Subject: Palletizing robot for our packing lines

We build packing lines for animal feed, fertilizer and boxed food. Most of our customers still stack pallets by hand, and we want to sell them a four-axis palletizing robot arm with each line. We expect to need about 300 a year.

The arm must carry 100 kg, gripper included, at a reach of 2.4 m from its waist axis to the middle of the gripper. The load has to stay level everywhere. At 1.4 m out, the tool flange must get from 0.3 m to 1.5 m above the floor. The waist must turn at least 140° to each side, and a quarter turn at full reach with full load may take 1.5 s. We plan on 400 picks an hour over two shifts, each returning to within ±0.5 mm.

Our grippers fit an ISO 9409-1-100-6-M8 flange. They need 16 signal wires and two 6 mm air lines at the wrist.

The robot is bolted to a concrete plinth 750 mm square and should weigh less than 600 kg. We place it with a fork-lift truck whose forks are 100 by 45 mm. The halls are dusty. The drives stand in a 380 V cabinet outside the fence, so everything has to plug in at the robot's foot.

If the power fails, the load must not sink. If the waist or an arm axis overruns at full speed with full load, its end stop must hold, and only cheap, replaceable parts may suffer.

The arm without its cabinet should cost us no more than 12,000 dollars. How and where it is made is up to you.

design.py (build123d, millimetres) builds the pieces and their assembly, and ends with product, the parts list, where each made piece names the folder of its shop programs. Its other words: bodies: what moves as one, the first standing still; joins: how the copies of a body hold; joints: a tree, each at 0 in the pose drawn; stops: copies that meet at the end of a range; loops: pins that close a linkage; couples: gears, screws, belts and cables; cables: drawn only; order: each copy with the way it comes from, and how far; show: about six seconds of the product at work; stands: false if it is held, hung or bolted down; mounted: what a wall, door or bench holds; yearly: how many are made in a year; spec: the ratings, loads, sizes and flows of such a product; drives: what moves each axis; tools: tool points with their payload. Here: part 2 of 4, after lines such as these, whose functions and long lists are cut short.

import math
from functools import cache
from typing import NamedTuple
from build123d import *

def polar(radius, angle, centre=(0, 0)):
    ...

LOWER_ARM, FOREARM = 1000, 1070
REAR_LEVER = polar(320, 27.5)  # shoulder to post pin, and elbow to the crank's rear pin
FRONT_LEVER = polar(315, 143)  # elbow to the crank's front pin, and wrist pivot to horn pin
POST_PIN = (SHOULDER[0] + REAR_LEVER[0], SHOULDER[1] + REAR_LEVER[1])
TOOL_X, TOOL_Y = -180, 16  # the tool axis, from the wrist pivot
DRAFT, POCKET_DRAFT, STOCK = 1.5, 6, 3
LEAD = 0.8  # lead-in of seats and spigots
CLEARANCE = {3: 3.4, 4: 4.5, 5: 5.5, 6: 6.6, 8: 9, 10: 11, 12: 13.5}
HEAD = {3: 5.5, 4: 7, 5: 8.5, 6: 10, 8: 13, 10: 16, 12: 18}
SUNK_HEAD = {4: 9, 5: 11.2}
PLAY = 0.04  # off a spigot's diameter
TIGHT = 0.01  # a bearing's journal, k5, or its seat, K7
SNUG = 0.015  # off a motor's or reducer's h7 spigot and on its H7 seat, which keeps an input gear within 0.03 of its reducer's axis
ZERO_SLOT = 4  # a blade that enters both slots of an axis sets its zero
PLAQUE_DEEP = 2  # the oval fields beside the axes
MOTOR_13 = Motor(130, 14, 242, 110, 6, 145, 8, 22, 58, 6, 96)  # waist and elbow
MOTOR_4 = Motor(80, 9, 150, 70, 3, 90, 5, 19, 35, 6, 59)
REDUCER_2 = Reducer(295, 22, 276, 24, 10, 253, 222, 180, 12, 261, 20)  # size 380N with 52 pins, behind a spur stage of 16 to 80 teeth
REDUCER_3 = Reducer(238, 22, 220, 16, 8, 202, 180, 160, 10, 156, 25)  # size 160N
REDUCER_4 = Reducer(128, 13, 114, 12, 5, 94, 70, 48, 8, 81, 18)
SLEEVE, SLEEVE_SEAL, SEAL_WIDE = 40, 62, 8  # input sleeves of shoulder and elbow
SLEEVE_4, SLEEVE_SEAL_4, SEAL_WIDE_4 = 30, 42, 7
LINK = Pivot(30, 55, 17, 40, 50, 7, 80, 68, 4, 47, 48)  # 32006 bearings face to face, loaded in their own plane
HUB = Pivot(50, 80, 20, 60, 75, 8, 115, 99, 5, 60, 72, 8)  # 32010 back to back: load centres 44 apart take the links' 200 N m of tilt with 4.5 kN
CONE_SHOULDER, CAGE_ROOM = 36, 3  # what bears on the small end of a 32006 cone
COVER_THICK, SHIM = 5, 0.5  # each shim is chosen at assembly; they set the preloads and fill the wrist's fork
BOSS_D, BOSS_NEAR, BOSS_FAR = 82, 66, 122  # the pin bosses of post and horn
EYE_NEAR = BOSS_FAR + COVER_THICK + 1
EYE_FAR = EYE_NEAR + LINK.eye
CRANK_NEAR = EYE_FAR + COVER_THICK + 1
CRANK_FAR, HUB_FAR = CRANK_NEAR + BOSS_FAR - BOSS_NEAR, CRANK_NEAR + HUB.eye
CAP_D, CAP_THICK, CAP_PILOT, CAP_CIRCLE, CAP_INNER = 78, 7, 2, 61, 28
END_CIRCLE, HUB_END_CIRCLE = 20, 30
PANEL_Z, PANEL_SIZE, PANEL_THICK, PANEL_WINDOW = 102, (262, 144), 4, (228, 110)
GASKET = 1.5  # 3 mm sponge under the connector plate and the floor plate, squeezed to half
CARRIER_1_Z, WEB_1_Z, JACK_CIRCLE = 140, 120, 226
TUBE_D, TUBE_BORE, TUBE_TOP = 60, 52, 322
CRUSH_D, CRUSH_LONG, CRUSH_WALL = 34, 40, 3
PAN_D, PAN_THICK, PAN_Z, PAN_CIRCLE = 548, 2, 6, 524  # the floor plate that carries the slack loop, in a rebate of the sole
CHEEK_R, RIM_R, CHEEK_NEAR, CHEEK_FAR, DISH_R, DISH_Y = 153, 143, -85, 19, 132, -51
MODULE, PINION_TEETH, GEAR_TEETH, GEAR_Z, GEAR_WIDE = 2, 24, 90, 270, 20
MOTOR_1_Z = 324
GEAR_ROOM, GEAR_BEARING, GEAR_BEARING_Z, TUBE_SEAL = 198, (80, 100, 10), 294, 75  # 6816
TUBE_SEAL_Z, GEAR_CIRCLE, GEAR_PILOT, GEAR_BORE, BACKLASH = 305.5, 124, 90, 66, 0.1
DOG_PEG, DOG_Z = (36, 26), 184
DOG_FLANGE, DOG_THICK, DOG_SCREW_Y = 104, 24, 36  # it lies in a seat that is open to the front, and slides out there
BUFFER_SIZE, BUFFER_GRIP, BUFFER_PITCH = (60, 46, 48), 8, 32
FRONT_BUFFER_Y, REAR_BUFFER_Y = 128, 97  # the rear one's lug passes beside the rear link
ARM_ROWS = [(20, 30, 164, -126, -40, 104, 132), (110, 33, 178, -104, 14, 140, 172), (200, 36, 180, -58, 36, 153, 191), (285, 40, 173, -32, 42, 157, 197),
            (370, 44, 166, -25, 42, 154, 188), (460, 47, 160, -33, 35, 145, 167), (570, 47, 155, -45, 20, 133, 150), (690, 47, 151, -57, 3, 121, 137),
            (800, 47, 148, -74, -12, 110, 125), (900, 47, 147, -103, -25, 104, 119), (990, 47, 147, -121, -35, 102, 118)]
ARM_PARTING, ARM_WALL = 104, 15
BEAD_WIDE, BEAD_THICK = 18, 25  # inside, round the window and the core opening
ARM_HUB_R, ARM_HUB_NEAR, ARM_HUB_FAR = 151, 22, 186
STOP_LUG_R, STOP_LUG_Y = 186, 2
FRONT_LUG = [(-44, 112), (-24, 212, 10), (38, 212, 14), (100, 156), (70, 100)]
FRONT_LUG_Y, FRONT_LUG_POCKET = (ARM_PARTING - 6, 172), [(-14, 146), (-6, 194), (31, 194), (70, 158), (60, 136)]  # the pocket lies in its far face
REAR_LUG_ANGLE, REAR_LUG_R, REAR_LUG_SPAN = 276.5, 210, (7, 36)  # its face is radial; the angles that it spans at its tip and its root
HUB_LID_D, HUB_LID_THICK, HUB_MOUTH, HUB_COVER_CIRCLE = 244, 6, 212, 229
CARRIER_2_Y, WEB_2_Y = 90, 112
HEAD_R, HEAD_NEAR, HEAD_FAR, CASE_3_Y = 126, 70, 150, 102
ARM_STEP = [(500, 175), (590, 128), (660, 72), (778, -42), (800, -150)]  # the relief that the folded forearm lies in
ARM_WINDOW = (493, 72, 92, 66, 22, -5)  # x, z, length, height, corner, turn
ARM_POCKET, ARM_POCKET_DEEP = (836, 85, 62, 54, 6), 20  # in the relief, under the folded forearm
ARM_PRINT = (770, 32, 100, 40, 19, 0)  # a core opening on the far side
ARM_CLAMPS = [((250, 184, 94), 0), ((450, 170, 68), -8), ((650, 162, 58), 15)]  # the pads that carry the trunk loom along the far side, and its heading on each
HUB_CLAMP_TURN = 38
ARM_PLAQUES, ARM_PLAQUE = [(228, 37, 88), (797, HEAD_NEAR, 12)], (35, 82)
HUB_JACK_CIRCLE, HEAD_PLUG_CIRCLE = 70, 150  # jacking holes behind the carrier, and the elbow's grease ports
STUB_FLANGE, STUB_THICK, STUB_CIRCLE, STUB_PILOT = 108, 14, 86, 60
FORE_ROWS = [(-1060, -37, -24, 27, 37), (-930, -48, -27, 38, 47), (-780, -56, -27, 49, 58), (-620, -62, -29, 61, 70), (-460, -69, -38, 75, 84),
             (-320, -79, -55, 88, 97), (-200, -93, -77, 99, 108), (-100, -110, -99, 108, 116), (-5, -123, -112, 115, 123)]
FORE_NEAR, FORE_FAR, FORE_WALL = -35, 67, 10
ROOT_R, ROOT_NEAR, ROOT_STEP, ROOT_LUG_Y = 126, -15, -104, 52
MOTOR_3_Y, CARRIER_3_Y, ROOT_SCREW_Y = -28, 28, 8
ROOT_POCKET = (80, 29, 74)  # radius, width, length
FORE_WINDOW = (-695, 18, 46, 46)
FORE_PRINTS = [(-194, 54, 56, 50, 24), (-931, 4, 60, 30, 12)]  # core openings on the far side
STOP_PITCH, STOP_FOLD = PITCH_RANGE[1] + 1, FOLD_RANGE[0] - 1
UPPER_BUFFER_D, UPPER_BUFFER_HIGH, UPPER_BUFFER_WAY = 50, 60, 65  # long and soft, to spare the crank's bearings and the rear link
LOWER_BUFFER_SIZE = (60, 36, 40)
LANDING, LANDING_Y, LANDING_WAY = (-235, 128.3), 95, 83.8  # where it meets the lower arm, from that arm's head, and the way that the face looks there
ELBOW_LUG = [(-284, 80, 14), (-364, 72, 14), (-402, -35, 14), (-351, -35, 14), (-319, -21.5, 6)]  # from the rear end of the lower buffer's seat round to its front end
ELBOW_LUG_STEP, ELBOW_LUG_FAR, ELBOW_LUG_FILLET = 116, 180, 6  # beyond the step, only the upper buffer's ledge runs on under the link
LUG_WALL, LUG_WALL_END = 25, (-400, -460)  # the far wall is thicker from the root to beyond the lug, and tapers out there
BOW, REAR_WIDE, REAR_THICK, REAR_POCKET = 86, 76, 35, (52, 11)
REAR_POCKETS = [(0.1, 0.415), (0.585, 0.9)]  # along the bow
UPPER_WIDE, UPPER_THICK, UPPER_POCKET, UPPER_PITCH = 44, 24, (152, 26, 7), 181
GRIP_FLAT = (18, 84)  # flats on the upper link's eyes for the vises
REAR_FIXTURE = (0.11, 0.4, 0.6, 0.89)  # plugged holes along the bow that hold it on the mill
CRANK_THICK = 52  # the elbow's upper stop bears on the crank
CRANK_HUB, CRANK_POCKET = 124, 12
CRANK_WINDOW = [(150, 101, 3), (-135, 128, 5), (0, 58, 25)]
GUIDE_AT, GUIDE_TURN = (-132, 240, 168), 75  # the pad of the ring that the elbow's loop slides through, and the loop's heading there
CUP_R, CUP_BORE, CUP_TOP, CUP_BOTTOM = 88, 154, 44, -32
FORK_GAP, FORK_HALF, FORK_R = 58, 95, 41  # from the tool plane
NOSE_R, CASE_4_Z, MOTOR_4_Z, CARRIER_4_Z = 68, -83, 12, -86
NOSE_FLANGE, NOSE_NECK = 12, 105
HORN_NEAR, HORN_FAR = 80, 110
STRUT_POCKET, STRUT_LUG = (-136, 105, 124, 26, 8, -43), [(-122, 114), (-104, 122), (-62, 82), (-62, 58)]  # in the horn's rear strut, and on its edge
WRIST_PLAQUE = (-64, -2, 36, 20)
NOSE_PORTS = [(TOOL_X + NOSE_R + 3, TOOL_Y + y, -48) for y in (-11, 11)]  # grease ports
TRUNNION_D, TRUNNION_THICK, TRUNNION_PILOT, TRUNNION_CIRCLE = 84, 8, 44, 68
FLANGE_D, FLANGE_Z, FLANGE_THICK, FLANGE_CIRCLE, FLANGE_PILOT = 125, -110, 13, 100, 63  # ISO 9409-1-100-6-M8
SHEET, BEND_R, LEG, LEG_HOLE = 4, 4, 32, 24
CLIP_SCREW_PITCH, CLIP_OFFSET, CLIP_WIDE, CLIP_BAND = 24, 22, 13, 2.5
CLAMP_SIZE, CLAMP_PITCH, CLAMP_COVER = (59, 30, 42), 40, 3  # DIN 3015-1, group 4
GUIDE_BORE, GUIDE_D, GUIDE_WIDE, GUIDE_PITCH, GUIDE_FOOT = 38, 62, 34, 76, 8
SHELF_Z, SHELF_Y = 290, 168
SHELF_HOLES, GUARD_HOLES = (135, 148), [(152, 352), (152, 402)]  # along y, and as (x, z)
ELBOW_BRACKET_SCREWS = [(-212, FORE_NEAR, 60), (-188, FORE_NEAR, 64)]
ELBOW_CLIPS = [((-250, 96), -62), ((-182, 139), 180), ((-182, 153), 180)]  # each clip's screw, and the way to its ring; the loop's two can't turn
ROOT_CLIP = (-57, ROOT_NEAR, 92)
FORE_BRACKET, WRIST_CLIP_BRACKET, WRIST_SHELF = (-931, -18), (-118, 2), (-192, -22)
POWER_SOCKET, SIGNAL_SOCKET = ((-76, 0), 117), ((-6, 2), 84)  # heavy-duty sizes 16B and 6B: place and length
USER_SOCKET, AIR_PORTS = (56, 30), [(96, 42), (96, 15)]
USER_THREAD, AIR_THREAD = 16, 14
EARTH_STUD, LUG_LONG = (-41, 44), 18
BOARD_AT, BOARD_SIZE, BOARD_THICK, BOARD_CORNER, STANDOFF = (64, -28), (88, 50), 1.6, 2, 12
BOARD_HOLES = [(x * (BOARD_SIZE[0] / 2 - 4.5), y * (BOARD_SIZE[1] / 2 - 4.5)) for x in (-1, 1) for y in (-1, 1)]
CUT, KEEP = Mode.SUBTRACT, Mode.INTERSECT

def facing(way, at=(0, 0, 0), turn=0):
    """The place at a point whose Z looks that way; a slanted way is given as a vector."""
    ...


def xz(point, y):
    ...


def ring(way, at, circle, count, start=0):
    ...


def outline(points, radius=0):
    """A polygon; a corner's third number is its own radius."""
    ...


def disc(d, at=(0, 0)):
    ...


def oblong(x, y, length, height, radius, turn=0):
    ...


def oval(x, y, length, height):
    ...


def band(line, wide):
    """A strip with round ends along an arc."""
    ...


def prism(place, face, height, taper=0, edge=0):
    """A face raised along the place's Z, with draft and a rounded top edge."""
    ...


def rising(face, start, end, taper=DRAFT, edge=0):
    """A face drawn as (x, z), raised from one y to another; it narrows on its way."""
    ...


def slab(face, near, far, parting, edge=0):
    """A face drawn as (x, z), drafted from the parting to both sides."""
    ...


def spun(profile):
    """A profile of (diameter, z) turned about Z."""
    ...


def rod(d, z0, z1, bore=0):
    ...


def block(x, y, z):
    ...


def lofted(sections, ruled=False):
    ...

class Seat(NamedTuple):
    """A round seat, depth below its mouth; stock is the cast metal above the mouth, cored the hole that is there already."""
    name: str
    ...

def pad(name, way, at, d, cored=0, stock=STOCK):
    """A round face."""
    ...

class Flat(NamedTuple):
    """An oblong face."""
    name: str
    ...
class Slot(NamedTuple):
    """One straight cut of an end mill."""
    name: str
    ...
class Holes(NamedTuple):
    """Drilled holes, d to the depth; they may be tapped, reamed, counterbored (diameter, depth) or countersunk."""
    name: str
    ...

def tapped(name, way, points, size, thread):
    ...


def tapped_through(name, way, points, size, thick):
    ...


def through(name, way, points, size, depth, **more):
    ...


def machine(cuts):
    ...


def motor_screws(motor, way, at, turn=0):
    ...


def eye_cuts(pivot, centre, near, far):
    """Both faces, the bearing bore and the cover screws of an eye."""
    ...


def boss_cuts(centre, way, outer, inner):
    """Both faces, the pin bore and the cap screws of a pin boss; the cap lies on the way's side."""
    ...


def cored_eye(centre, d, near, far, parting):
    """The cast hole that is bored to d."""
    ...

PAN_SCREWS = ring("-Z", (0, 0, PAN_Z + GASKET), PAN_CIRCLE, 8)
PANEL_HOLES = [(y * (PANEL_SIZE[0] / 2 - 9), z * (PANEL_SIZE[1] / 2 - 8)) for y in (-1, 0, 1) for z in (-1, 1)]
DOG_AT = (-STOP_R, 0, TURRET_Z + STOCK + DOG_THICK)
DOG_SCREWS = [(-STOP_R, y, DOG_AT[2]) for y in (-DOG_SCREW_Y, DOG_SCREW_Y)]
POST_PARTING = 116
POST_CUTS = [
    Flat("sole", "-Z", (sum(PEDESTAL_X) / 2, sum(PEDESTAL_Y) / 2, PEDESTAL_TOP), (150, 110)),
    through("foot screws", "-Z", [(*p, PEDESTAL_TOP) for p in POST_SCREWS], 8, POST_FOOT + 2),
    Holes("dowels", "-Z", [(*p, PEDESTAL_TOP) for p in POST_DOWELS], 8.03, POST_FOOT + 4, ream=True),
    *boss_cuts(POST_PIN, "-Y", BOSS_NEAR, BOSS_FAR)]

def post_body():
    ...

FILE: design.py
@cache
def make_post():
    with BuildPart() as part:
        add(post_body())
        add(cored_eye(POST_PIN, LINK.land, BOSS_NEAR, BOSS_FAR, POST_PARTING), mode=CUT)
        machine(POST_CUTS)
    return part.part


# ================================================================ lower arm
HEAD_AT, HEAD_FLOOR = (LOWER_ARM, 0), CASE_3_Y + 26
CARRIER_2_SCREWS = ring("+Y", (0, WEB_2_Y, 0), REDUCER_2.carrier_circle, 20)
CASE_3_SCREWS = ring("-Y", xz(HEAD_AT, CASE_3_Y), REDUCER_3.circle, REDUCER_3.count, 11.25)
HUB_COVER_SCREWS = ring("+Y", (0, ARM_HUB_FAR, 0), HUB_COVER_CIRCLE, 8, 22.5)
HEAD_PLUGS = ring("+Y", xz(HEAD_AT, HEAD_FAR - 2), HEAD_PLUG_CIRCLE, 2, 90)
STUB_SCREWS = ring("+Y", xz(HEAD_AT, HEAD_FAR), STUB_CIRCLE, 6)


def across_loom(at, heading, pitch):
    """The two screws of a clamp on a far face."""
    return ring("+Y", at, pitch, 2, 90 - heading)


LOWER_ARM_CUTS = [
    pad("hub cover face", "+Y", (0, ARM_HUB_FAR, 0), HUB_LID_D + 10, HUB_MOUTH),
    pad("seat of the carrier screws", "+Y", (0, WEB_2_Y, 0), REDUCER_2.carrier_circle + 26, REDUCER_2.carrier_circle - 30),
    tapped("hub cover screws", "+Y", HUB_COVER_SCREWS, 6, 12),
    pad("stub face", "+Y", xz(HEAD_AT, HEAD_FAR), STUB_FLANGE + 14),
    Seat("stub pilot", "+Y", xz(HEAD_AT, HEAD_FAR), STUB_PILOT, 5),
    tapped("stub screws", "+Y", STUB_SCREWS, 10, 18.5),
    Seat("carrier seat", "-Y", (0, CARRIER_2_Y - 10, 0), REDUCER_2.carrier + SNUG, 10, HUB_JACK_CIRCLE + 24),
    through("carrier screws", "-Y", [(x, CARRIER_2_Y, z) for x, _, z in CARRIER_2_SCREWS], 12, WEB_2_Y - CARRIER_2_Y),
    Seat("room for the reducer's flange", "-Y", xz(HEAD_AT, HEAD_NEAR), REDUCER_3.flange + 2, CASE_3_Y - HEAD_NEAR, REDUCER_3.barrel - 24),
    Seat("elbow reducer seat", "-Y", xz(HEAD_AT, CASE_3_Y), REDUCER_3.barrel + SNUG, 21, REDUCER_3.barrel - 24),
    tapped("elbow reducer screws", "-Y", CASE_3_SCREWS, 8, 20),
    Slot("shoulder zero slot", "-Y", (CHEEK_R + 15, STOP_LUG_Y, 0), (32, ZERO_SLOT), 3),
    Slot("elbow zero slot", "-Y", (LOWER_ARM - ROOT_R - 27, HEAD_NEAR, 0), (36, ZERO_SLOT), 3)]
LOWER_ARM_JIG = [
    tapped_through("jacking holes", "+Y", ring("+Y", (0, WEB_2_Y, 0), HUB_JACK_CIRCLE, 4), 10, WEB_2_Y - CARRIER_2_Y),
    tapped_through("elbow grease plugs", "+Y", HEAD_PLUGS, 10, HEAD_FAR - 2 - HEAD_FLOOR),
    tapped("clamp screws", "+Y", [screw for clamp in ARM_CLAMPS for screw in across_loom(*clamp, CLAMP_PITCH)], 6, 17)]


def beam_section(x, points, radius):
    return facing("+X", (x, 0, 0)) * outline(points, radius)


def arm_section(row, wall=0):
    """A box with chamfered corners, drafted from the parting."""
    x, near, far, rear, rear_crease, front_crease, front = row
    near, far, rear, front, inset, lean = near + wall, far - wall, rear + 1.1 * wall, front - 1.1 * wall, wall / 2, 1.2
    return beam_section(x, [(near, rear_crease + inset), (near + 44 - inset, rear + lean), (ARM_PARTING, rear, 0), (far - 20 + inset, rear + lean), (far, rear + 26 - inset),
                            (far, front_crease - inset), (far - 22 + inset, front - lean), (ARM_PARTING, front, 0), (near + 26 - inset, front - lean), (near, front_crease - inset)], 7)


def arm_relief(wall=0):
    """The step in the near face."""
    edge = [(x - 1.4 * wall, z) for x, z in ARM_STEP]
    return rising(outline([(*edge[0], 0), *[(*p, 60) for p in edge[1:-1]], (*edge[-1], 0), (1200, -150, 0), (1200, 260, 0), (edge[0][0], 260, 0)]), 44, HEAD_NEAR + wall, 30)


def arc_band(inner, outer, start, end):
    middle, bulge = (start + end) / 2, 1 / math.cos(math.radians(end - start) / 2)
    return outline([(*polar(inner + 1, start - 2), 5), (*polar(outer + 1, start - 2), 8), (*polar(outer * bulge, middle), outer - 30), (*polar(outer + 1, end + 2), 8), (*polar(inner + 1, end + 2), 5),
                    (*polar(inner * bulge, middle), inner - 20)])


@cache
def lower_arm_body():
    with BuildPart() as part:
        add(lofted([arm_section(row) for row in ARM_ROWS]))
        add(arm_relief(), mode=CUT)
        add(rising(arc_band(CHEEK_R - 14, STOP_LUG_R, -23, 15), ARM_PARTING, STOP_LUG_Y, DRAFT, 3))  # the lug that overhangs the cheek and carries the zero slot
        add(rising(disc(2 * CHEEK_R + 8), 0, ARM_HUB_NEAR + 3), mode=CUT)
        add(facing("+Y") * spun([(0, ARM_HUB_NEAR), (2 * ARM_HUB_R - 4, ARM_HUB_NEAR, 2.5), (2 * ARM_HUB_R, ARM_PARTING), (2 * ARM_HUB_R - 1, ARM_PARTING + 14, 30), (HUB_LID_D + 2, ARM_HUB_FAR + STOCK), (0, ARM_HUB_FAR + STOCK)]))
        add(slab(disc(2 * HEAD_R, HEAD_AT), HEAD_NEAR, HEAD_FAR - 2, ARM_PARTING, 2))
        add(rising(oblong(LOWER_ARM, -HEAD_R, 240, 56, 6), HEAD_FAR, EYE_NEAR + 3, POCKET_DRAFT, 3), mode=CUT)  # the rear link passes here while the rear buffer gives
        add(rising(disc(STUB_FLANGE + 8, HEAD_AT), HEAD_FAR - 4, HEAD_FAR + STOCK, 10))
        add(rising(oblong(*polar(171, -18), 16, 22, 4, -18), 1, 12, 8), mode=CUT)
        add(rising(oblong(*polar(160, 38), 30, 46, 8, 38), 70, 26, 3, 3))
        add(slab(outline(FRONT_LUG), *FRONT_LUG_Y, ARM_PARTING, 4))  # meets the forward buffer
        add(rising(outline(FRONT_LUG_POCKET, 8), ARM_HUB_FAR, FRONT_LUG_Y[0] + 40, 3, 3), mode=CUT)
        rear_lug = [polar(122, REAR_LUG_ANGLE), *[(*polar(REAR_LUG_R, REAR_LUG_ANGLE + span), 5) for span in (0, REAR_LUG_SPAN[0])], polar(132, REAR_LUG_ANGLE + REAR_LUG_SPAN[1])]
        add(slab(outline(rear_lug), *[REAR_BUFFER_Y + way * (BUFFER_SIZE[0] / 2 + 2) for way in (-1, 1)], ARM_PARTING, 3))
        add(rising(oblong(*ARM_POCKET), HEAD_NEAR - 1, HEAD_NEAR + ARM_POCKET_DEEP, POCKET_DRAFT, 3), mode=CUT)
        add(rising(outline([(764, -36, 3), (768, -66, 3), (884, -62, 3), (884, -40, 3)]), ARM_PARTING, HEAD_NEAR - 1.5, 3, 2))  # the ledge under the head
        add([rising(oval(x, z, *ARM_PLAQUE), y - 2, y + PLAQUE_DEEP, 20) for x, y, z in ARM_PLAQUES], mode=CUT)
        add(rising(outline([(338, -15), (340, -30, 3), (376, -30, 3), (378, -15)]), ARM_PARTING, 142, DRAFT, 2))
        add([rising(oblong(x, z, CLAMP_SIZE[1] + 8, CLAMP_SIZE[0] + 8, 6, heading), y - 20, y, POCKET_DRAFT) for (x, y, z), heading in ARM_CLAMPS])
        add(facing("+Y") * spun([(0, 0), (REDUCER_2.barrel + 12, 0), (REDUCER_2.barrel + 8, CARRIER_2_Y - 10, 4), (REDUCER_2.carrier - 2 * STOCK, CARRIER_2_Y - 10),
                                 (REDUCER_2.carrier - 2 * STOCK - 1, CARRIER_2_Y - STOCK), (HUB_JACK_CIRCLE + 28, CARRIER_2_Y - STOCK), (HUB_JACK_CIRCLE + 24, CARRIER_2_Y + 5), (0, CARRIER_2_Y + 5)]), mode=CUT)
    return part.part


def head_room():
    """The elbow reducer's room; its floor is thicker behind the stub's screws."""
    return facing("+Y", xz(HEAD_AT, 0)) * spun([(0, HEAD_NEAR), (REDUCER_3.flange - 3, HEAD_NEAR), (REDUCER_3.flange - 5, CASE_3_Y - STOCK), (REDUCER_3.barrel - 5, CASE_3_Y - STOCK),
                                                (REDUCER_3.barrel - 7, CASE_3_Y + 18), (REDUCER_3.barrel - 24, CASE_3_Y + 18), (REDUCER_3.barrel - 25, HEAD_FLOOR, 3),
                                                (STUB_FLANGE + 6, HEAD_FLOOR), (STUB_FLANGE, HEAD_FLOOR - 5), (44, HEAD_FLOOR - 5), (40, HEAD_FLOOR - 3), (0, HEAD_FLOOR - 3)])


def bead(opening, face, way):
    """The thick rim behind an opening in the face at that y."""
    x, z, length, height, corner, turn = opening
    grown = BEAD_WIDE + BEAD_THICK / 2
    return rising(oblong(x, z, length + 2 * grown, height + 2 * grown, corner + grown, turn), face, face + way * BEAD_THICK, 27)


@cache
def lower_arm_room():
    """One core from the hub to the head."""
    x, z, length, height, corner = ARM_POCKET
    with BuildPart() as part:
        add(lofted([arm_section(row, ARM_WALL) for row in ARM_ROWS]))
        add(arm_relief(ARM_WALL), mode=CUT)
        add([bead(ARM_WINDOW, ARM_ROWS[6][1], 1), bead(ARM_PRINT, ARM_ROWS[8][2], -1)], mode=CUT)
        add(rising(oblong(x, z, length + 2 * ARM_WALL, height + 2 * ARM_WALL, corner + ARM_WALL), HEAD_NEAR, HEAD_NEAR + ARM_POCKET_DEEP + 12, POCKET_DRAFT), mode=CUT)
        add(rising(disc(2 * ARM_HUB_R - 4), 0, WEB_2_Y + STOCK + 4, 0, 8), mode=CUT)
        add(rising(disc(2 * HEAD_R + 12, HEAD_AT), 0, 200, 0), mode=CUT)
        add([block(x, (0, 200), (-200, 200)) for x in ((0, 92), (LOWER_ARM - 100, LOWER_ARM))], mode=CUT)
        add(facing("+Y") * spun([(0, WEB_2_Y), (REDUCER_2.carrier_circle - 30, WEB_2_Y), (REDUCER_2.carrier_circle - 24, WEB_2_Y + STOCK), (REDUCER_2.carrier_circle + 18, WEB_2_Y + STOCK),
                                 (REDUCER_2.carrier_circle + 24, WEB_2_Y - 1), (2 * ARM_HUB_R - 36, WEB_2_Y - 1, 8), (2 * ARM_HUB_R - 42, WEB_2_Y + 18, 15),
                                 (HUB_MOUTH, ARM_HUB_FAR - 22, 10), (HUB_MOUTH, ARM_HUB_FAR + STOCK), (0, ARM_HUB_FAR + STOCK)]))
    return part.solid()


def arm_windows():
    return [rising(oblong(*ARM_WINDOW), 40, 80, 0), rising(oblong(*ARM_PRINT), 165, 120, 0), prism(facing("+Z", (100, 128, 130)), oblong(0, 0, 62, 20, 9), 60)]


@cache
def make_lower_arm():
    with BuildPart() as part:
        add(lower_arm_body())
        add([lower_arm_room(), head_room(), *arm_windows()], mode=CUT)
        machine(LOWER_ARM_CUTS + LOWER_ARM_JIG)
    return part.part


# ================================================================ forearm
TIP_AT, MOTOR_3_AT = (-FOREARM, 0), (0, MOTOR_3_Y, 0)
CARRIER_3_SCREWS = [xz(polar(REDUCER_3.carrier_circle / 2, pocket + step), ROOT_SCREW_Y) for pocket in range(45, 360, 90) for step in (-16, 0, 16)]
FORE_BRACKET_SCREWS = [(FORE_BRACKET[0] + x * CLIP_SCREW_PITCH / 2, FORE_NEAR, FORE_BRACKET[1] + LEG_HOLE) for x in (-1, 1)]


def lug_seat(target, raised, y, way, behind):
    """A buffer's place on a drafted flank of the lug. It lies behind a point of another link when the forearm is raised so far against that link."""
    x, _, z = (Rot(0, -raised, 0) * Pos(xz(target, 0))).position
    return facing(xz(polar(1, way), math.tan(math.radians(DRAFT))), xz(polar(-behind, way, (x, z)), y))


def on_flank(seat, along, y):
    """The point of a seat's flank at that y, as (x, z); along counts toward the elbow."""
    flank = Plane(seat)
    return tuple(flank.from_local_coords((along, (y - flank.origin.Y - along * flank.x_dir.Y) / flank.y_dir.Y)))[::2]


UPPER_SEAT = lug_seat(FRONT_LEVER, STOP_PITCH, (EYE_NEAR + EYE_FAR) / 2, UPPER_BUFFER_WAY, GRIP_FLAT[1] / 2 + UPPER_BUFFER_HIGH)
LOWER_SEAT = lug_seat(LANDING, STOP_FOLD, LANDING_Y, LANDING_WAY + STOP_FOLD + 180, LOWER_BUFFER_SIZE[2])
UPPER_SEAT_SCREW = tapped("upper buffer's screw", tuple(Plane(UPPER_SEAT).z_dir), [tuple(UPPER_SEAT.position)], 8, 15)
LOWER_SEAT_SCREWS = tapped("lower buffer's screws", tuple(Plane(LOWER_SEAT).z_dir), [tuple((LOWER_SEAT * Pos(x * BUFFER_PITCH / 2, 0)).position) for x in (-1, 1)], 6, 14)

FOREARM_CUTS = [
    *eye_cuts(LINK, TIP_AT, FORE_NEAR, FORE_FAR),
    Seat("carrier seat", "+Y", (0, CARRIER_3_Y + 10, 0), REDUCER_3.carrier + SNUG, 10),
    Seat("datum bore round the input gear", "+Y", (0, CARRIER_3_Y, 0), SLEEVE + 10, CARRIER_3_Y - MOTOR_3_Y + STOCK + 1, lead=0),
    Flat("elbow motor pad", "-Y", MOTOR_3_AT, (MOTOR_13.flange + 12,) * 2, turn=45),
    Seat("elbow motor seat", "-Y", MOTOR_3_AT, MOTOR_13.spigot + SNUG, MOTOR_13.pilot + 2, SLEEVE + 10),
    Seat("elbow seal seat", "-Y", (0, MOTOR_3_Y + MOTOR_13.pilot + 2, 0), SLEEVE_SEAL, 12, SLEEVE + 10),
    tapped("elbow motor screws", "-Y", motor_screws(MOTOR_13, "-Y", MOTOR_3_AT, 45), 8, 19),
    through("carrier screws", "-Y", [(x, y - 2, z) for x, y, z in CARRIER_3_SCREWS], REDUCER_3.carrier_screw, CARRIER_3_Y - ROOT_SCREW_Y + 2, bore=(21, 2), above=1),
    *[Slot("zero slot", way, (0, y, -ROOT_R - 14), (ZERO_SLOT, 14), 4) for way, y in (("-Y", TOOL_Y), ("+Y", ROOT_LUG_Y))]]
FOREARM_JIG = [tapped_through("bracket screws", "-Y", [*ELBOW_BRACKET_SCREWS, *FORE_BRACKET_SCREWS], 5, FORE_WALL), tapped("clip screw", "-Y", [ROOT_CLIP], 4, 10),
               UPPER_SEAT_SCREW, LOWER_SEAT_SCREWS]


def fore_section(row, wall=0):
    x, under, under_crease, top_crease, top = row
    near, far, under, top, inset, lean = FORE_NEAR + wall, FORE_FAR - wall, under + wall, top - wall, wall * 0.6, 1.2
    bevel, edge = min(34, 1.2 * (under_crease - row[1])), 12
    half = [(0, under_crease + inset), (bevel - wall + inset, under + lean), (edge - wall + inset, top - lean), (0, top_crease - inset)]
    return beam_section(x, [(near, half[0][1]), (near + half[1][0], half[1][1]), (TOOL_Y, under, 0), (far - half[1][0], half[1][1]), (far, half[0][1]),
                            (far, half[3][1]), (far - half[2][0], half[2][1]), (TOOL_Y, top, 0), (near + half[2][0], half[2][1]), (near, half[3][1])], 4)


def elbow_lug():
    """A drafted block that backs the lower buffer, with a ledge for the upper one."""
    root, half = FORE_FAR - 1, LOWER_BUFFER_SIZE[0] / 2
    lower = [on_flank(LOWER_SEAT, -half - 8, root), (*on_flank(LOWER_SEAT, half + 16, root), 14)]
    front, rear = (on_flank(UPPER_SEAT, along, ELBOW_LUG_FAR) for along in (-80, 120))
    with BuildPart() as part:
        add(rising(outline([*lower, *ELBOW_LUG], ELBOW_LUG_FILLET), root, ELBOW_LUG_FAR, DRAFT, 2.5))
        add(rising(outline([front, rear, (rear[0], ROOT_R), (front[0], ROOT_R)], 15), ELBOW_LUG_FAR, ELBOW_LUG_STEP, DRAFT, 10), mode=CUT)
        fillet(part.edges(Select.NEW), 2)
    return part.solid()


@cache
def forearm_body():
    radius, width, length = ROOT_POCKET
    with BuildPart() as part:
        add(lofted([fore_section(row) for row in FORE_ROWS]))
        add(elbow_lug())
        fillet(part.edges(Select.NEW), ELBOW_LUG_FILLET)
        add(rising(outline([(ROOT_STEP - 16, -200), (200, -200), (200, 200), (ROOT_STEP - 16, 200)]), FORE_NEAR - 1, ROOT_NEAR, 38), mode=CUT)
        add(slab(disc(2 * ROOT_R), ROOT_NEAR, FORE_FAR, TOOL_Y, 3))
        add(slab(disc(LINK.cover + 4, TIP_AT), FORE_NEAR - STOCK, FORE_FAR + STOCK, TOOL_Y))
        add(rising(oblong(0, 0, MOTOR_13.flange + 6, MOTOR_13.flange + 6, 18, 45), ROOT_NEAR + 1, MOTOR_3_Y - STOCK, 5))
        add([rising(oblong(*polar(radius, angle), width + 3, length + 3, 7, angle), MOTOR_3_Y - STOCK, ROOT_SCREW_Y - 2, 2.2, 2) for angle in range(45, 360, 90)], mode=CUT)
        add(rising(oblong(0, -ROOT_R - 4, 30, 28, 5), TOOL_Y, ROOT_LUG_Y, DRAFT, 3))  # the lug for the zero slot
        add(facing("+Y") * spun([(0, CARRIER_3_Y + STOCK), (REDUCER_3.carrier - 2 * STOCK - 1, CARRIER_3_Y + STOCK), (REDUCER_3.carrier - 2 * STOCK, CARRIER_3_Y + 10),
                                 (REDUCER_3.barrel + 6, CARRIER_3_Y + 10, 3), (REDUCER_3.barrel + 8, FORE_FAR), (0, FORE_FAR)]), mode=CUT)
    return part.part


@cache
def forearm_room():
    with BuildPart() as part:
        add(lofted([fore_section(row, FORE_WALL) for row in FORE_ROWS]))
        add([rising(disc(2 * ROOT_R + 10), -50, 80, 0), rising(disc(LINK.cover + 20, TIP_AT), -50, 80, 0), block((ROOT_STEP - 28, 10), (-50, 80), (-150, 150))], mode=CUT)
        thick = [(0, FORE_FAR), (0, FORE_FAR - LUG_WALL), (LUG_WALL_END[0], FORE_FAR - LUG_WALL), (LUG_WALL_END[1], FORE_FAR - FORE_WALL + 1), (LUG_WALL_END[1], FORE_FAR)]
        add(prism(Pos(0, 0, -ROOT_R), outline(thick), 2 * ROOT_R), mode=CUT)
    return part.solid()


def forearm_windows():
    return [rising(oblong(*FORE_WINDOW, 8), FORE_NEAR, TOOL_Y, 0), *[rising(oblong(*opening), FORE_FAR, TOOL_Y, 0) for opening in FORE_PRINTS]]


def forearm_eye():
    return facing("+Y", xz(TIP_AT, 0)) * rod(LINK.race - 2 * STOCK, FORE_NEAR - STOCK, FORE_FAR + STOCK)


@cache
def make_forearm():
    with BuildPart() as part:
        add(forearm_body())
        add([forearm_room(), *forearm_windows(), forearm_eye()], mode=CUT)
        machine(FOREARM_CUTS + FOREARM_JIG)
    return part.part


# ================================================================ levelling links and bell crank
LINK_PARTING, CRANK_PARTING = (EYE_NEAR + EYE_FAR) / 2, (CRANK_NEAR + CRANK_FAR) / 2
REAR_EYES, UPPER_EYES = [(0, 0), (LOWER_ARM, 0)], [(0, 0), (-FOREARM, 0)]
BOW_LINE, REAR_WEB = Edge.make_three_point_arc((0, 0), (LOWER_ARM / 2, -BOW), (LOWER_ARM, 0)), REAR_THICK - 2 * REAR_POCKET[1]
REAR_LINK_JIG = [tapped_through("fixture holes", "+Y", [xz(tuple(BOW_LINE @ along), LINK_PARTING + REAR_WEB / 2) for along in REAR_FIXTURE], 8, REAR_WEB)]
REAR_LINK_CUTS = [cut for eye in REAR_EYES for cut in eye_cuts(LINK, eye, EYE_NEAR, EYE_FAR)]
UPPER_LINK_CUTS = [cut for eye in UPPER_EYES for cut in eye_cuts(LINK, eye, EYE_NEAR, EYE_FAR)]
CRANK_CUTS = [*eye_cuts(HUB, (0, 0), CRANK_NEAR, HUB_FAR), *[cut for lever in (REAR_LEVER, FRONT_LEVER) for cut in boss_cuts(lever, "+Y", CRANK_FAR, CRANK_NEAR)],
              tapped("guide screws", "+Y", across_loom(GUIDE_AT, GUIDE_TURN, GUIDE_PITCH), 6, 14)]


def bowed(wide, start=0.0, end=1.0):
    """A band along the rear link's bow."""
    return band(BOW_LINE.trim(start, end), wide)


def pockets(faces, parting, thick, depth):
    """Cast pockets in both sides of a link."""
    return [rising(face, parting + way * (thick / 2 + 0.01), parting + way * (thick / 2 - depth), POCKET_DRAFT, 4) for face in faces for way in (-1, 1)]


def link_eyes(eyes):
    for eye in eyes:
        add(slab(disc(LINK.cover + 3, eye), EYE_NEAR - STOCK, EYE_FAR + STOCK, LINK_PARTING))
    for eye in eyes:
        add(cored_eye(eye, LINK.race, EYE_NEAR, EYE_FAR, LINK_PARTING), mode=CUT)


@cache
def rear_link_body():
    with BuildPart() as part:
        add(slab(bowed(REAR_WIDE), LINK_PARTING - REAR_THICK / 2, LINK_PARTING + REAR_THICK / 2, LINK_PARTING, 3))
        add(pockets([bowed(REAR_POCKET[0], *span) for span in REAR_POCKETS], LINK_PARTING, REAR_THICK, REAR_POCKET[1]), mode=CUT)
        link_eyes(REAR_EYES)
    return part.part


@cache
def make_rear_link():
    with BuildPart() as part:
        add(rear_link_body())
        machine(REAR_LINK_CUTS + REAR_LINK_JIG)
    return part.part


@cache
def upper_link_body():
    length, wide, depth = UPPER_POCKET
    edge = [(-6, LINK.cover / 2 - 2, 0), (-62, UPPER_WIDE / 2, 120), (62 - FOREARM, UPPER_WIDE / 2, 120), (6 - FOREARM, LINK.cover / 2 - 2, 0)]
    with BuildPart() as part:
        add(slab(outline([*edge, *[(x, -z, r) for x, z, r in edge[::-1]]]), LINK_PARTING - UPPER_THICK / 2, LINK_PARTING + UPPER_THICK / 2, LINK_PARTING, 2.5))
        add(pockets([oblong(k * UPPER_PITCH - FOREARM / 2, 0, length, wide, 10) for k in range(-2, 3)], LINK_PARTING, UPPER_THICK, depth), mode=CUT)
        add([slab(oblong(*eye, *GRIP_FLAT, 1), EYE_NEAR - STOCK, EYE_FAR + STOCK, LINK_PARTING) for eye in UPPER_EYES])
        link_eyes(UPPER_EYES)
    return part.part


@cache
def make_upper_link():
    with BuildPart() as part:
        add(upper_link_body())
        machine(UPPER_LINK_CUTS)
    return part.part


@cache
def crank_body():
    (rx, rz), (fx, fz), near, far = REAR_LEVER, FRONT_LEVER, CRANK_PARTING - CRANK_THICK / 2, CRANK_PARTING + CRANK_THICK / 2
    shape = [(18, -52, 20), (rx + 22, rz - 28, 14), (rx + 8, rz + 32, 14), (70, 138, 600), (fx - 4, fz + 34, 14), (fx - 26, fz - 22, 14), (-34, -44, 20)]
    front_tie = [(-10, 123, 6), (-10, 146, 6), (fx + 52, fz + 4, 7), (fx + 50, fz - 20, 7), (-135, 142, 80)]
    front_arm = [(-70, 6, 9), (-42, 62, 9), (fx + 96, fz - 64, 40), (fx + 46, fz - 34, 5), (fx + 34, fz - 56, 7)]
    with BuildPart() as part:
        add(slab(outline(shape), near, far, CRANK_PARTING, 3))
        add([rising(outline(CRANK_WINDOW), y, CRANK_PARTING, 2) for y in (near, far)], mode=CUT)
        add(pockets([outline(front_tie), outline(front_arm)], CRANK_PARTING, CRANK_THICK, CRANK_POCKET), mode=CUT)  # the rear half is full, for the rear link's 36 kN
        add(rising(oblong(*GUIDE_AT[::2], GUIDE_WIDE, GUIDE_PITCH + 22, 10, GUIDE_TURN), far - CRANK_POCKET - 1, GUIDE_AT[1], POCKET_DRAFT, 2))
        for centre, d, bore, end in (((0, 0), CRANK_HUB, HUB.shoulder, HUB_FAR), *[(lever, BOSS_D, LINK.land, CRANK_FAR) for lever in (REAR_LEVER, FRONT_LEVER)]):
            add(slab(disc(d, centre), CRANK_NEAR - STOCK, end + STOCK, CRANK_PARTING))
            add(cored_eye(centre, bore, CRANK_NEAR, end, CRANK_PARTING), mode=CUT)
    return part.part


@cache
def make_crank():
    with BuildPart() as part:
        add(crank_body())
        machine(CRANK_CUTS)
    return part.part


# ================================================================ wrist housing
def tool_axis(z):
    return (TOOL_X, TOOL_Y, z)


CHEEKS = [("-Y", TOOL_Y - FORK_HALF), ("+Y", TOOL_Y + FORK_HALF)]
HORN_JOINT = HORN_NEAR + 5  # the horn is drafted both ways from here, where its cores meet the mould
CASE_4_SCREWS = ring("-Z", tool_axis(CASE_4_Z), REDUCER_4.circle, REDUCER_4.count, 15)
WRIST_CLIP_SCREWS = [(WRIST_CLIP_BRACKET[0] + LEG_HOLE, CHEEKS[0][1], WRIST_CLIP_BRACKET[1] + z * CLIP_SCREW_PITCH / 2) for z in (-1, 1)]
WRIST_SHELF_SCREWS = [(WRIST_SHELF[0] + x * CLIP_SCREW_PITCH / 2, CHEEKS[0][1], WRIST_SHELF[1] + LEG_HOLE) for x in (-1, 1)]
WRIST_CUTS = [
    pad("reducer face", "-Z", tool_axis(CASE_4_Z), 2 * NOSE_R + 2, REDUCER_4.barrel - 2 * STOCK, 17),
    Seat("flange reducer seat", "-Z", tool_axis(CASE_4_Z), REDUCER_4.barrel, 16, REDUCER_4.barrel - 2 * STOCK),
    tapped_through("flange reducer screws", "-Z", CASE_4_SCREWS, 5, NOSE_FLANGE + 1),
    Slot("zero slot", "-Z", (TOOL_X, TOOL_Y - NOSE_R - 5, CASE_4_Z - REDUCER_4.thick), (ZERO_SLOT, 18), 9),
    Flat("flange motor pad", "+Z", tool_axis(MOTOR_4_Z), (MOTOR_4.flange + 4,) * 2),
    Seat("flange motor seat", "+Z", tool_axis(MOTOR_4_Z), MOTOR_4.spigot, MOTOR_4.pilot + 1, SLEEVE_4 + 6),
    Seat("flange seal seat", "+Z", tool_axis(MOTOR_4_Z - MOTOR_4.pilot - 1), SLEEVE_SEAL_4, 10, SLEEVE_4 + 6),
    *[cut for way, y in CHEEKS for cut in (pad("trunnion face", way, (0, y, 0), TRUNNION_D + 4, TRUNNION_PILOT - 2 * STOCK),
                                           Seat("trunnion bore", way, (0, y, 0), TRUNNION_PILOT, FORK_HALF - FORK_GAP + 1, TRUNNION_PILOT - 2 * STOCK),
                                           tapped("trunnion screws", way, ring(way, (0, y, 0), TRUNNION_CIRCLE, 6), 5, 14))],
    *boss_cuts(FRONT_LEVER, "-Y", BOSS_NEAR, BOSS_FAR),
    tapped("bracket screws", "-Y", [*WRIST_CLIP_SCREWS, *WRIST_SHELF_SCREWS], 5, 11)]
WRIST_JIG = [Holes("grease ports", "+X", NOSE_PORTS, 5, 32, 6, 10, above=2), tapped("flange motor screws", "+Z", motor_screws(MOTOR_4, "+Z", tool_axis(MOTOR_4_Z)), 5, 13)]


def horn_pockets():
    hx, hz = FRONT_LEVER
    faces = outline([(hx + 8, hz - 44, 5), (hx + 22, hz - 100, 8), (hx + 56, hz - 100, 8), (hx + 56, hz - 54, 8)]), oblong(*STRUT_POCKET)
    return [rising(face, HORN_NEAR - 1, HORN_NEAR + 12, POCKET_DRAFT) for face in faces]


@cache
def wrist_body():
    (hx, hz), near, far, axis, neck = FRONT_LEVER, CHEEKS[0][1], CHEEKS[1][1], Pos(*tool_axis(0)), CASE_4_Z + NOSE_FLANGE
    profile = outline([(TOOL_X + 14, CUP_BOTTOM), (-60, CUP_BOTTOM - 2, 40), (FORK_R, -FORK_R - 1, FORK_R - 1), (FORK_R, FORK_R, FORK_R - 1), (TOOL_X + 14, CUP_TOP - 1)])
    with BuildPart() as part:
        add(axis * spun([(0, CASE_4_Z - 3 * STOCK), (2 * NOSE_R - 2, CASE_4_Z - STOCK), (2 * NOSE_R - 2, neck - 1), (NOSE_NECK, neck + 1, 2), (NOSE_NECK, neck + 10, 2), (2 * NOSE_R, neck + 13, 2),
                         (2 * NOSE_R + 12, CUP_BOTTOM - 6, 8), (2 * CUP_R - 2, CUP_BOTTOM, 6), (2 * CUP_R, 150), (0, 150)]))
        add(prism(facing("+X", (-300, 0, 0)), outline([(-100, CUP_TOP - 3), (TOOL_Y - 22, CUP_TOP, 60), (far + 10, 150), (far + 10, 170), (-100, 170)]), 300), mode=CUT)  # the wall rises to the horn
        add(prism(facing("+X", (TOOL_X + 4, 0, 0)), outline([(-100, CUP_TOP - 3), (TOOL_Y - 22, CUP_TOP), (HORN_NEAR + 4, CUP_TOP + 2), (HORN_NEAR + 4, 170), (-100, 170)]), 120), mode=CUT)
        add([rising(profile, TOOL_Y + way * FORK_GAP, TOOL_Y + way * FORK_HALF, DRAFT, 3) for way in (-1, 1)])
        add(rising(outline([(TOOL_X + 20, CUP_BOTTOM + 1), (-56, CUP_BOTTOM + 3, 3), (-56, CUP_BOTTOM + 12, 3), (TOOL_X + 20, CUP_BOTTOM + 14)]), TOOL_Y - FORK_GAP - 1, TOOL_Y + FORK_GAP + 1, 0))
        add(rising(oblong(WRIST_SHELF[0] + 8, WRIST_SHELF[1] + 18, 66, 44, 8), near + 24, near, DRAFT, 2))
        add(rising(oval(*WRIST_PLAQUE), near - 1, near + PLAQUE_DEEP, 20), mode=CUT)
        add([rising(disc(TRUNNION_D + 2), TOOL_Y + way * FORK_GAP, TOOL_Y + way * (FORK_HALF + STOCK)) for way in (-1, 1)])
        add(slab(outline([(TOOL_X - 56, 20, 4), (-30, 20, 4), (-30, 36, 4), (hx + 30, hz + 26, 8), (hx - 34, hz - 14, 8), (hx - 6, hz - 84, 60)]), HORN_NEAR, HORN_FAR, HORN_JOINT, 3))
        add(rising(outline([(-178, 47, 8), (-104, 47, 5), (-178, 108, 6)]), HORN_FAR + 2, HORN_NEAR - 2), mode=CUT)
        add(slab(outline(STRUT_LUG, 3), HORN_NEAR + 2, BOSS_FAR, HORN_JOINT, 2))
        add(horn_pockets(), mode=CUT)
        add(slab(disc(BOSS_D, FRONT_LEVER), BOSS_NEAR - STOCK, BOSS_FAR + STOCK, HORN_JOINT))
        lug_end = CASE_4_Z - REDUCER_4.thick
        add(rising(oblong(TOOL_X, (lug_end + CUP_BOTTOM + 6) / 2, 18, CUP_BOTTOM + 6 - lug_end, 3), TOOL_Y - 40, TOOL_Y - NOSE_R - 10))  # the lug for the zero slot
    return part.part


def wrist_room():
    """The motor's well and the reducer's room under it."""
    floor, end = MOTOR_4_Z + STOCK, CASE_4_Z - REDUCER_4.thick - 1
    with BuildPart() as part:
        add(spun([(0, end), (REDUCER_4.barrel - 2 * STOCK, end), (REDUCER_4.barrel - 2 * STOCK, -44, 8), (2 * NOSE_R, -20, 5), (2 * NOSE_R, -7, 5), (SLEEVE_4 + 6, -5), (SLEEVE_4 + 6, floor - 1),
                  (CUP_BORE - 4, floor, 6), (CUP_BORE, 145), (0, 145)]))
        add(block((-100, 100), (HORN_NEAR - TOOL_Y - 0.5, 100), (0, 160)), mode=CUT)
    return Pos(*tool_axis(0)) * part.solid()


def wrist_eyes():
    """The pivots' cast holes, which narrow toward the parting."""
    return [*[rising(disc(TRUNNION_PILOT - 2 * STOCK), TOOL_Y + way * (FORK_HALF + STOCK), TOOL_Y + way * FORK_GAP) for way in (-1, 1)],
            rising(disc(LINK.land - 2 * STOCK + 1, FRONT_LEVER), BOSS_FAR + STOCK, BOSS_NEAR - STOCK)]


@cache
def make_wrist_housing():
    with BuildPart() as part:
        add(wrist_body())
        add([wrist_room(), *wrist_eyes()], mode=CUT)
        machine(WRIST_CUTS + WRIST_JIG)
    return part.part


# ================================================================ turned pieces
class Turned(NamedTuple):
    """Outside and bore as (diameter, z) from the lower end up, and the holes that follow on the mill."""
    outside: list
    bore: list = []
    holes: list = []


def stepped(start, steps, bore=False):
    """Steps of (diameter, end) with a lead-in on every edge that stands out."""
    sign, points = -1 if bore else 1, []
    for k, (d, end) in enumerate(steps):
        lead = min(LEAD, (end - start) / 3)
        before, after = (k + way not in range(len(steps)) or sign * (d - steps[k + way][0]) > 2.5 * lead for way in (-1, 1))
        if d:
            ramp = 2 * LEAD * (k > 0 and abs(d - steps[k - 1][0]) < LEAD)
            points += [(d - sign * 2 * lead, start), (d, start + lead)] if before else [(d, start + ramp)]
            points += [(d, end - lead), (d - sign * 2 * lead, end)] if after else [(d, end)]
        else:
            points += [(0, start), (0, end)]
        start = end
    return points


def turn(piece):
    inside = piece.bore or [(0, piece.outside[0][1]), (0, piece.outside[-1][1])]
    add(spun([*piece.outside, *inside[::-1]]))
    machine(piece.holes)


def spigot_depth(pivot):
    return (pivot.eye - pivot.rib) / 2 - pivot.wide


def centre_and(way, z, circle, count):
    return [(0, 0, z), *ring(way, (0, 0, z), circle, count)]


def sunk(name, way, points, size, depth):
    return through(name, way, points, size, depth, sink=SUNK_HEAD[size] + 0.2)


def bearing_cover(pivot):
    depth = spigot_depth(pivot) - SHIM
    return Turned(stepped(-depth, [(pivot.race - PLAY, 0), (pivot.cover, COVER_THICK)]),
                  stepped(-depth, [(pivot.shoulder, COVER_THICK - 1 - pivot.seal_wide), (pivot.seal, COVER_THICK)], True),
                  [sunk("screws", "+Z", ring("+Z", (0, 0, COVER_THICK), pivot.circle, 6), pivot.screw, COVER_THICK)])


def end_plate(pivot, circle, screw):
    thick = spigot_depth(pivot) + COVER_THICK
    nose = [] if pivot.rib else [(CONE_SHOULDER, CAGE_ROOM)]
    return Turned(stepped(0, [*nose, (pivot.land, thick)]), [], [through("screws", "+Z", centre_and("+Z", thick, circle, 4), screw, thick, bore=(HEAD[screw] + 1, screw + 0.5))])


PIN_SHOULDER = EYE_NEAR - BOSS_NEAR + spigot_depth(LINK)
PIN_END = PIN_SHOULDER + 2 * LINK.wide - 0.5
TRUNNION_SHOULDER = FORE_NEAR - CHEEKS[0][1] + spigot_depth(LINK)
STUB_SHOULDER = CRANK_NEAR - HEAD_FAR + spigot_depth(HUB)
STUB_END = STUB_SHOULDER + 2 * HUB.wide + HUB.rib - SHIM
SPACER_LONG = FORE_FAR - FORE_NEAR - LINK.eye
FLANGE_HUB = CARRIER_4_Z - FLANGE_Z
PINION_Z, PINION_WIDE = MOTOR_1_Z - MOTOR_13.out - 1, 27
PINION_LONG = MOTOR_1_Z - MOTOR_13.pilot - 2 - PINION_Z
KEY_PROUD = 2.5

PIVOT_PIN = Turned(stepped(CAP_PILOT, [(LINK.land - PLAY, PIN_SHOULDER - CAGE_ROOM), (CONE_SHOULDER, PIN_SHOULDER), (LINK.bore + TIGHT, PIN_END)]), [],
                   [tapped("cap screws", "-Z", centre_and("-Z", CAP_PILOT, CAP_INNER, 6), 5, 13), tapped("end plate screws", "+Z", centre_and("+Z", PIN_END, END_CIRCLE, 4), 4, 11)])
PIVOT_CAP = Turned(stepped(-CAP_PILOT, [(LINK.land - PLAY, 0), (CAP_D, CAP_THICK)]), [],
                   [sunk("pin screws", "+Z", centre_and("+Z", CAP_THICK, CAP_INNER, 6), 5, CAP_THICK + CAP_PILOT), sunk("boss screws", "+Z", ring("+Z", (0, 0, CAP_THICK), CAP_CIRCLE, 6, 30), 5, CAP_THICK)])
LINK_COVER, HUB_COVER = bearing_cover(LINK), bearing_cover(HUB)
LINK_END_PLATE, HUB_END_PLATE = end_plate(LINK, END_CIRCLE, 4), end_plate(HUB, HUB_END_CIRCLE, 6)
TRUNNION = Turned(stepped(-TRUNNION_THICK, [(TRUNNION_D, 0), (TRUNNION_PILOT - PLAY, FORK_HALF - FORK_GAP), (LINK.land, TRUNNION_SHOULDER - CAGE_ROOM), (CONE_SHOULDER, TRUNNION_SHOULDER - SHIM),
                                            (LINK.bore + TIGHT, TRUNNION_SHOULDER + LINK.wide - 1), (LINK.bore - 0.6, TRUNNION_SHOULDER + LINK.wide + 8)]), [],
                  [sunk("screws", "-Z", ring("-Z", (0, 0, -TRUNNION_THICK), TRUNNION_CIRCLE, 6), 5, TRUNNION_THICK)])
SPACER = Turned(stepped(0, [(LINK.land + 2, 6), (LINK.race - 1.5, SPACER_LONG - 6), (LINK.land + 2, SPACER_LONG)]), stepped(0, [(LINK.bore + 1, SPACER_LONG)], True))
CRANK_STUB = Turned(stepped(-4, [(STUB_PILOT - PLAY, 0), (STUB_FLANGE, STUB_THICK), (HUB.land, STUB_SHOULDER), (HUB.bore - TIGHT, STUB_END)]), [],  # h6, for cones that slide as they are set
                    [through("flange screws", "+Z", ring("+Z", (0, 0, STUB_THICK), STUB_CIRCLE, 6), 10, STUB_THICK), tapped("end plate screws", "+Z", centre_and("+Z", STUB_END, HUB_END_CIRCLE, 4), 6, 15)])
TOOL_FLANGE = Turned(stepped(0, [(FLANGE_D, FLANGE_THICK), (REDUCER_4.carrier, FLANGE_HUB), (28 - PLAY, FLANGE_HUB + 3)]), stepped(0, [(FLANGE_PILOT, 6), (20, FLANGE_HUB + 3)], True),
                     [tapped_through("tool screws", "-Z", ring("-Z", (0, 0, 0), FLANGE_CIRCLE, 6, 30), 8, FLANGE_THICK), Holes("tool dowel", "-Z", [(FLANGE_CIRCLE / 2, 0, 0)], 8, FLANGE_THICK + 2, ream=True),
                      through("carrier screws", "-Z", ring("-Z", (0, 0, 6), REDUCER_4.carrier_circle, 8), REDUCER_4.carrier_screw, FLANGE_HUB - 6, bore=(14, 8.5)),
                      Slot("zero slot", "-Z", (0, -FLANGE_D / 2, 0), (ZERO_SLOT, 8), FLANGE_THICK + 0.5)])
CRUSH_CUP = Turned([(CRUSH_D, 0), (CRUSH_D, CRUSH_LONG - LEAD), (CRUSH_D - 2 * LEAD, CRUSH_LONG)], [(CLEARANCE[6], 0), (CLEARANCE[6], CRUSH_WALL), *[(CRUSH_D - 2 * CRUSH_WALL, z) for z in (CRUSH_WALL, CRUSH_LONG)]])
CABLE_TUBE = Turned(stepped(WEB_1_Z + 2, [(TUBE_D + 0.08, TUBE_TOP)]), stepped(WEB_1_Z + 2, [(TUBE_BORE, TUBE_TOP)], True))
PINION = Turned(stepped(0, [(MODULE * (PINION_TEETH + 2), PINION_WIDE), (38, PINION_LONG)]), stepped(0, [(MOTOR_13.shaft, PINION_LONG)], True))
CENTRE_GEAR = Turned(stepped(0, [(MODULE * (GEAR_TEETH + 2), GEAR_WIDE), (GEAR_BEARING[0] + 6, GEAR_BEARING_Z - GEAR_Z), (GEAR_BEARING[0] + TIGHT, GEAR_BEARING_Z - GEAR_Z + GEAR_BEARING[2])]),
                     stepped(0, [(GEAR_PILOT, 4), (GEAR_BORE, GEAR_BEARING_Z - GEAR_Z + GEAR_BEARING[2])], True),
                     [through("screws", "+Z", ring("+Z", (0, 0, GEAR_WIDE), GEAR_CIRCLE, 6), 6, GEAR_WIDE, bore=(11, 6.5))])


@cache
def make_pivot_pin():
    with BuildPart() as part:
        turn(PIVOT_PIN)
    return part.part


@cache
def make_pivot_cap():
    with BuildPart() as part:
        turn(PIVOT_CAP)
    return part.part


@cache
def make_bearing_cover():
    with BuildPart() as part:
        turn(LINK_COVER)
    return part.part


@cache
def make_crank_cover():
    with BuildPart() as part:
        turn(HUB_COVER)
    return part.part


@cache
def make_end_plate():
    with BuildPart() as part:
        turn(LINK_END_PLATE)
    return part.part


@cache
def make_crank_end_plate():
    with BuildPart() as part:
        turn(HUB_END_PLATE)
    return part.part


@cache
def make_trunnion():
    with BuildPart() as part:
        turn(TRUNNION)
    return part.part


@cache
def make_bearing_spacer():
    with BuildPart() as part:
        turn(SPACER)
    return part.part


@cache
def make_crank_stub():
    with BuildPart() as part:
        turn(CRANK_STUB)
    return part.part


@cache
def make_tool_flange():
    with BuildPart() as part:
        turn(TOOL_FLANGE)
    return part.part


@cache
def make_crush_cup():
    with BuildPart() as part:
        turn(CRUSH_CUP)
    return part.part


@cache
def make_cable_tube():
    with BuildPart() as part:
        turn(CABLE_TUBE)
    return part.part


def tooth_gaps(teeth, wide):
    """The gaps of a 20 degree involute gear with a tooth on +X."""
    pitch = MODULE * teeth / 2
    base, root, tip = pitch * math.cos(math.radians(20)), pitch - 1.25 * MODULE, pitch + 1.1 * MODULE

    def involute(r):
        pressure = math.acos(min(base / r, 1))
        return math.degrees(math.tan(pressure) - pressure)

    start = max(base, root + 0.4 * MODULE)
    flank = [(r, 90 / teeth + math.degrees(BACKLASH / 2 / pitch) - involute(pitch) + involute(r)) for r in (start + (tip - start) * k / 5 for k in range(6))]
    with BuildPart() as part:
        with BuildSketch(Plane.XY.offset(-1)):
            with BuildLine():
                left, right = ([polar(r, way * a) for r, a in flank] for way in (1, -1))
                floor = 0.6 * left[0][1]
                Spline(left)
                Spline(right)
                Polyline(left[0], (root + 0.35, 0.94 * left[0][1]), (root, floor), (root, -floor), (root + 0.35, 0.94 * right[0][1]), right[0])
                Polyline(left[-1], (tip + 1, 0), right[-1])
            make_face()
        extrude(amount=wide + 1, dir=(0, 0, 1))
    return [Rot(0, 0, (k + 0.5) * 360 / teeth) * part.solid() for k in range(teeth)]


@cache
def make_waist_pinion():
    with BuildPart() as part:
        turn(PINION)
        add(tooth_gaps(PINION_TEETH, PINION_WIDE), mode=CUT)
        add(block((0, MOTOR_13.shaft / 2 + KEY_PROUD + 0.3), (-MOTOR_13.key / 2, MOTOR_13.key / 2), (0, PINION_LONG)), mode=CUT)  # DIN 6885 keyway
    return part.part


@cache
def make_centre_gear():
    with BuildPart() as part:
        turn(CENTRE_GEAR)
        add(tooth_gaps(GEAR_TEETH, GEAR_WIDE), mode=CUT)
    return part.part


# ================================================================ stop dog; its flange's upper face lies on z = 0
DOG_OUTLINE = outline([(x * DOG_PEG[0] / 2, y * DOG_FLANGE / 2, radius) for x, y, radius in ((-1, -1, 2), (1, -1, 11), (1, 1, 11), (-1, 1, 2))])
DOG_SECTION, DOG_LONG = oblong(0, 0, *DOG_PEG, 2), DOG_AT[2] - DOG_Z
DOG_HOLES = through("screws", "-Z", [(0, y, -DOG_THICK) for _, y, _ in DOG_SCREWS], 12, DOG_THICK, bore=(HEAD[12] + 2, 12.5))


@cache
def make_stop_dog():
    with BuildPart() as part:
        extrude(DOG_OUTLINE, amount=-DOG_THICK)
        extrude(DOG_SECTION, amount=-DOG_LONG)
        machine([DOG_HOLES])
    return part.part

# ================================================================ sheet pieces
class Plate(NamedTuple):
    """Corners (x, y, radius), round holes (x, y, d), windows (x, y, w, h, radius) and tapped holes (x, y, size)."""
    thick: float
    corners: list
    holes: list = []
    windows: list = []
    taps: list = []


class Angle(NamedTuple):
    """A leg on the wall and a flange that stands off it; holes as (x, y, d) in the leg and (x, z, d) in the flange."""
    wide: float
    reach: float
    holes: list
    eyes: list = []
    taps: list = []


def socket_screws(socket):
    (x, y), length = socket
    return [(x + 16 * sx, y + (length / 2 - 7) * sy) for sx in (-1, 1) for sy in (-1, 1)]


STANDOFFS = [(BOARD_AT[0] + x, BOARD_AT[1] + y) for x, y in BOARD_HOLES]
PAIR = [(x * CLIP_SCREW_PITCH / 2, LEG_HOLE, CLEARANCE[5]) for x in (-1, 1)]
CONNECTOR_PLATE = Plate(PANEL_THICK, [(x * PANEL_SIZE[0] / 2, y * PANEL_SIZE[1] / 2, 6) for x, y in ((-1, -1), (1, -1), (1, 1), (-1, 1))],
                        [*[(*p, CLEARANCE[5]) for p in PANEL_HOLES], (*USER_SOCKET, USER_THREAD + 0.4), *[(*p, AIR_THREAD + 0.4) for p in AIR_PORTS], *[(*p, 4.2) for p in STANDOFFS], (*EARTH_STUD, 5)],
                        [(*at, 35, length - 31, 3) for at, length in (POWER_SOCKET, SIGNAL_SOCKET)], [(*p, 4) for socket in (POWER_SOCKET, SIGNAL_SOCKET) for p in socket_screws(socket)])
HUB_LID = Plate(HUB_LID_THICK, [], [(x, z, CLEARANCE[6]) for x, _, z in HUB_COVER_SCREWS], [], [(*polar(way * CLAMP_PITCH / 2, 90 - HUB_CLAMP_TURN), 6) for way in (-1, 1)])
FLOOR_PLATE = Plate(PAN_THICK, [], [(x, y, CLEARANCE[5]) for x, y, _ in PAN_SCREWS])
CONNECTOR_GASKET = Plate(GASKET, CONNECTOR_PLATE.corners, [(*p, CLEARANCE[5]) for p in PANEL_HOLES], [(0, 0, *PANEL_WINDOW, 8)])
FLOOR_GASKET = Plate(GASKET, [], [*FLOOR_PLATE.holes, (0, 0, PAN_D - 36)])
CABLE_GUARD = Plate(SHEET, [(140, 334, 6), (208, 334, 6), (208, 420, 20), (140, 420, 6)], [(*at, CLEARANCE[5]) for at in GUARD_HOLES], [(185, 376, 24, 62, 11.5)])
ELBOW_BRACKET = Plate(SHEET, [(-262, 48, 6), (-174, 52, 6), (-170, 164, 6), (-216, 164, 6), (-216, 131, 4), (-198, 127, 6), (-200, 106, 6), (-262, 108, 6)],
                      [(x, z, CLEARANCE[5]) for x, _, z in ELBOW_BRACKET_SCREWS], [], [(*at, 4) for at, _ in ELBOW_CLIPS])
CLIP_BRACKET = Angle(42, LEG_HOLE + CLIP_OFFSET + 9, PAIR, [], [(0, LEG_HOLE, 4), (0, LEG_HOLE + CLIP_OFFSET, 4)])
TURRET_SHELF = Angle(84, 72, [(y - SHELF_Y, LEG_HOLE, CLEARANCE[5]) for y in SHELF_HOLES], [], [(x, 34, 4) for x in (-22, 28)])
SOCKET_SHELF = Angle(88, 42, PAIR, [(-27, 27, USER_THREAD + 0.4), (3, 27, AIR_THREAD + 0.4), (29, 27, AIR_THREAD + 0.4)])


def cut_out(plate, face=None):
    with BuildSketch() as sketch:
        add(face or outline(plate.corners))
        add([*[disc(d, (x, y)) for x, y, d in (*plate.holes, *plate.taps)], *[oblong(*window) for window in plate.windows]], mode=CUT)
    extrude(sketch.sketch, amount=plate.thick)
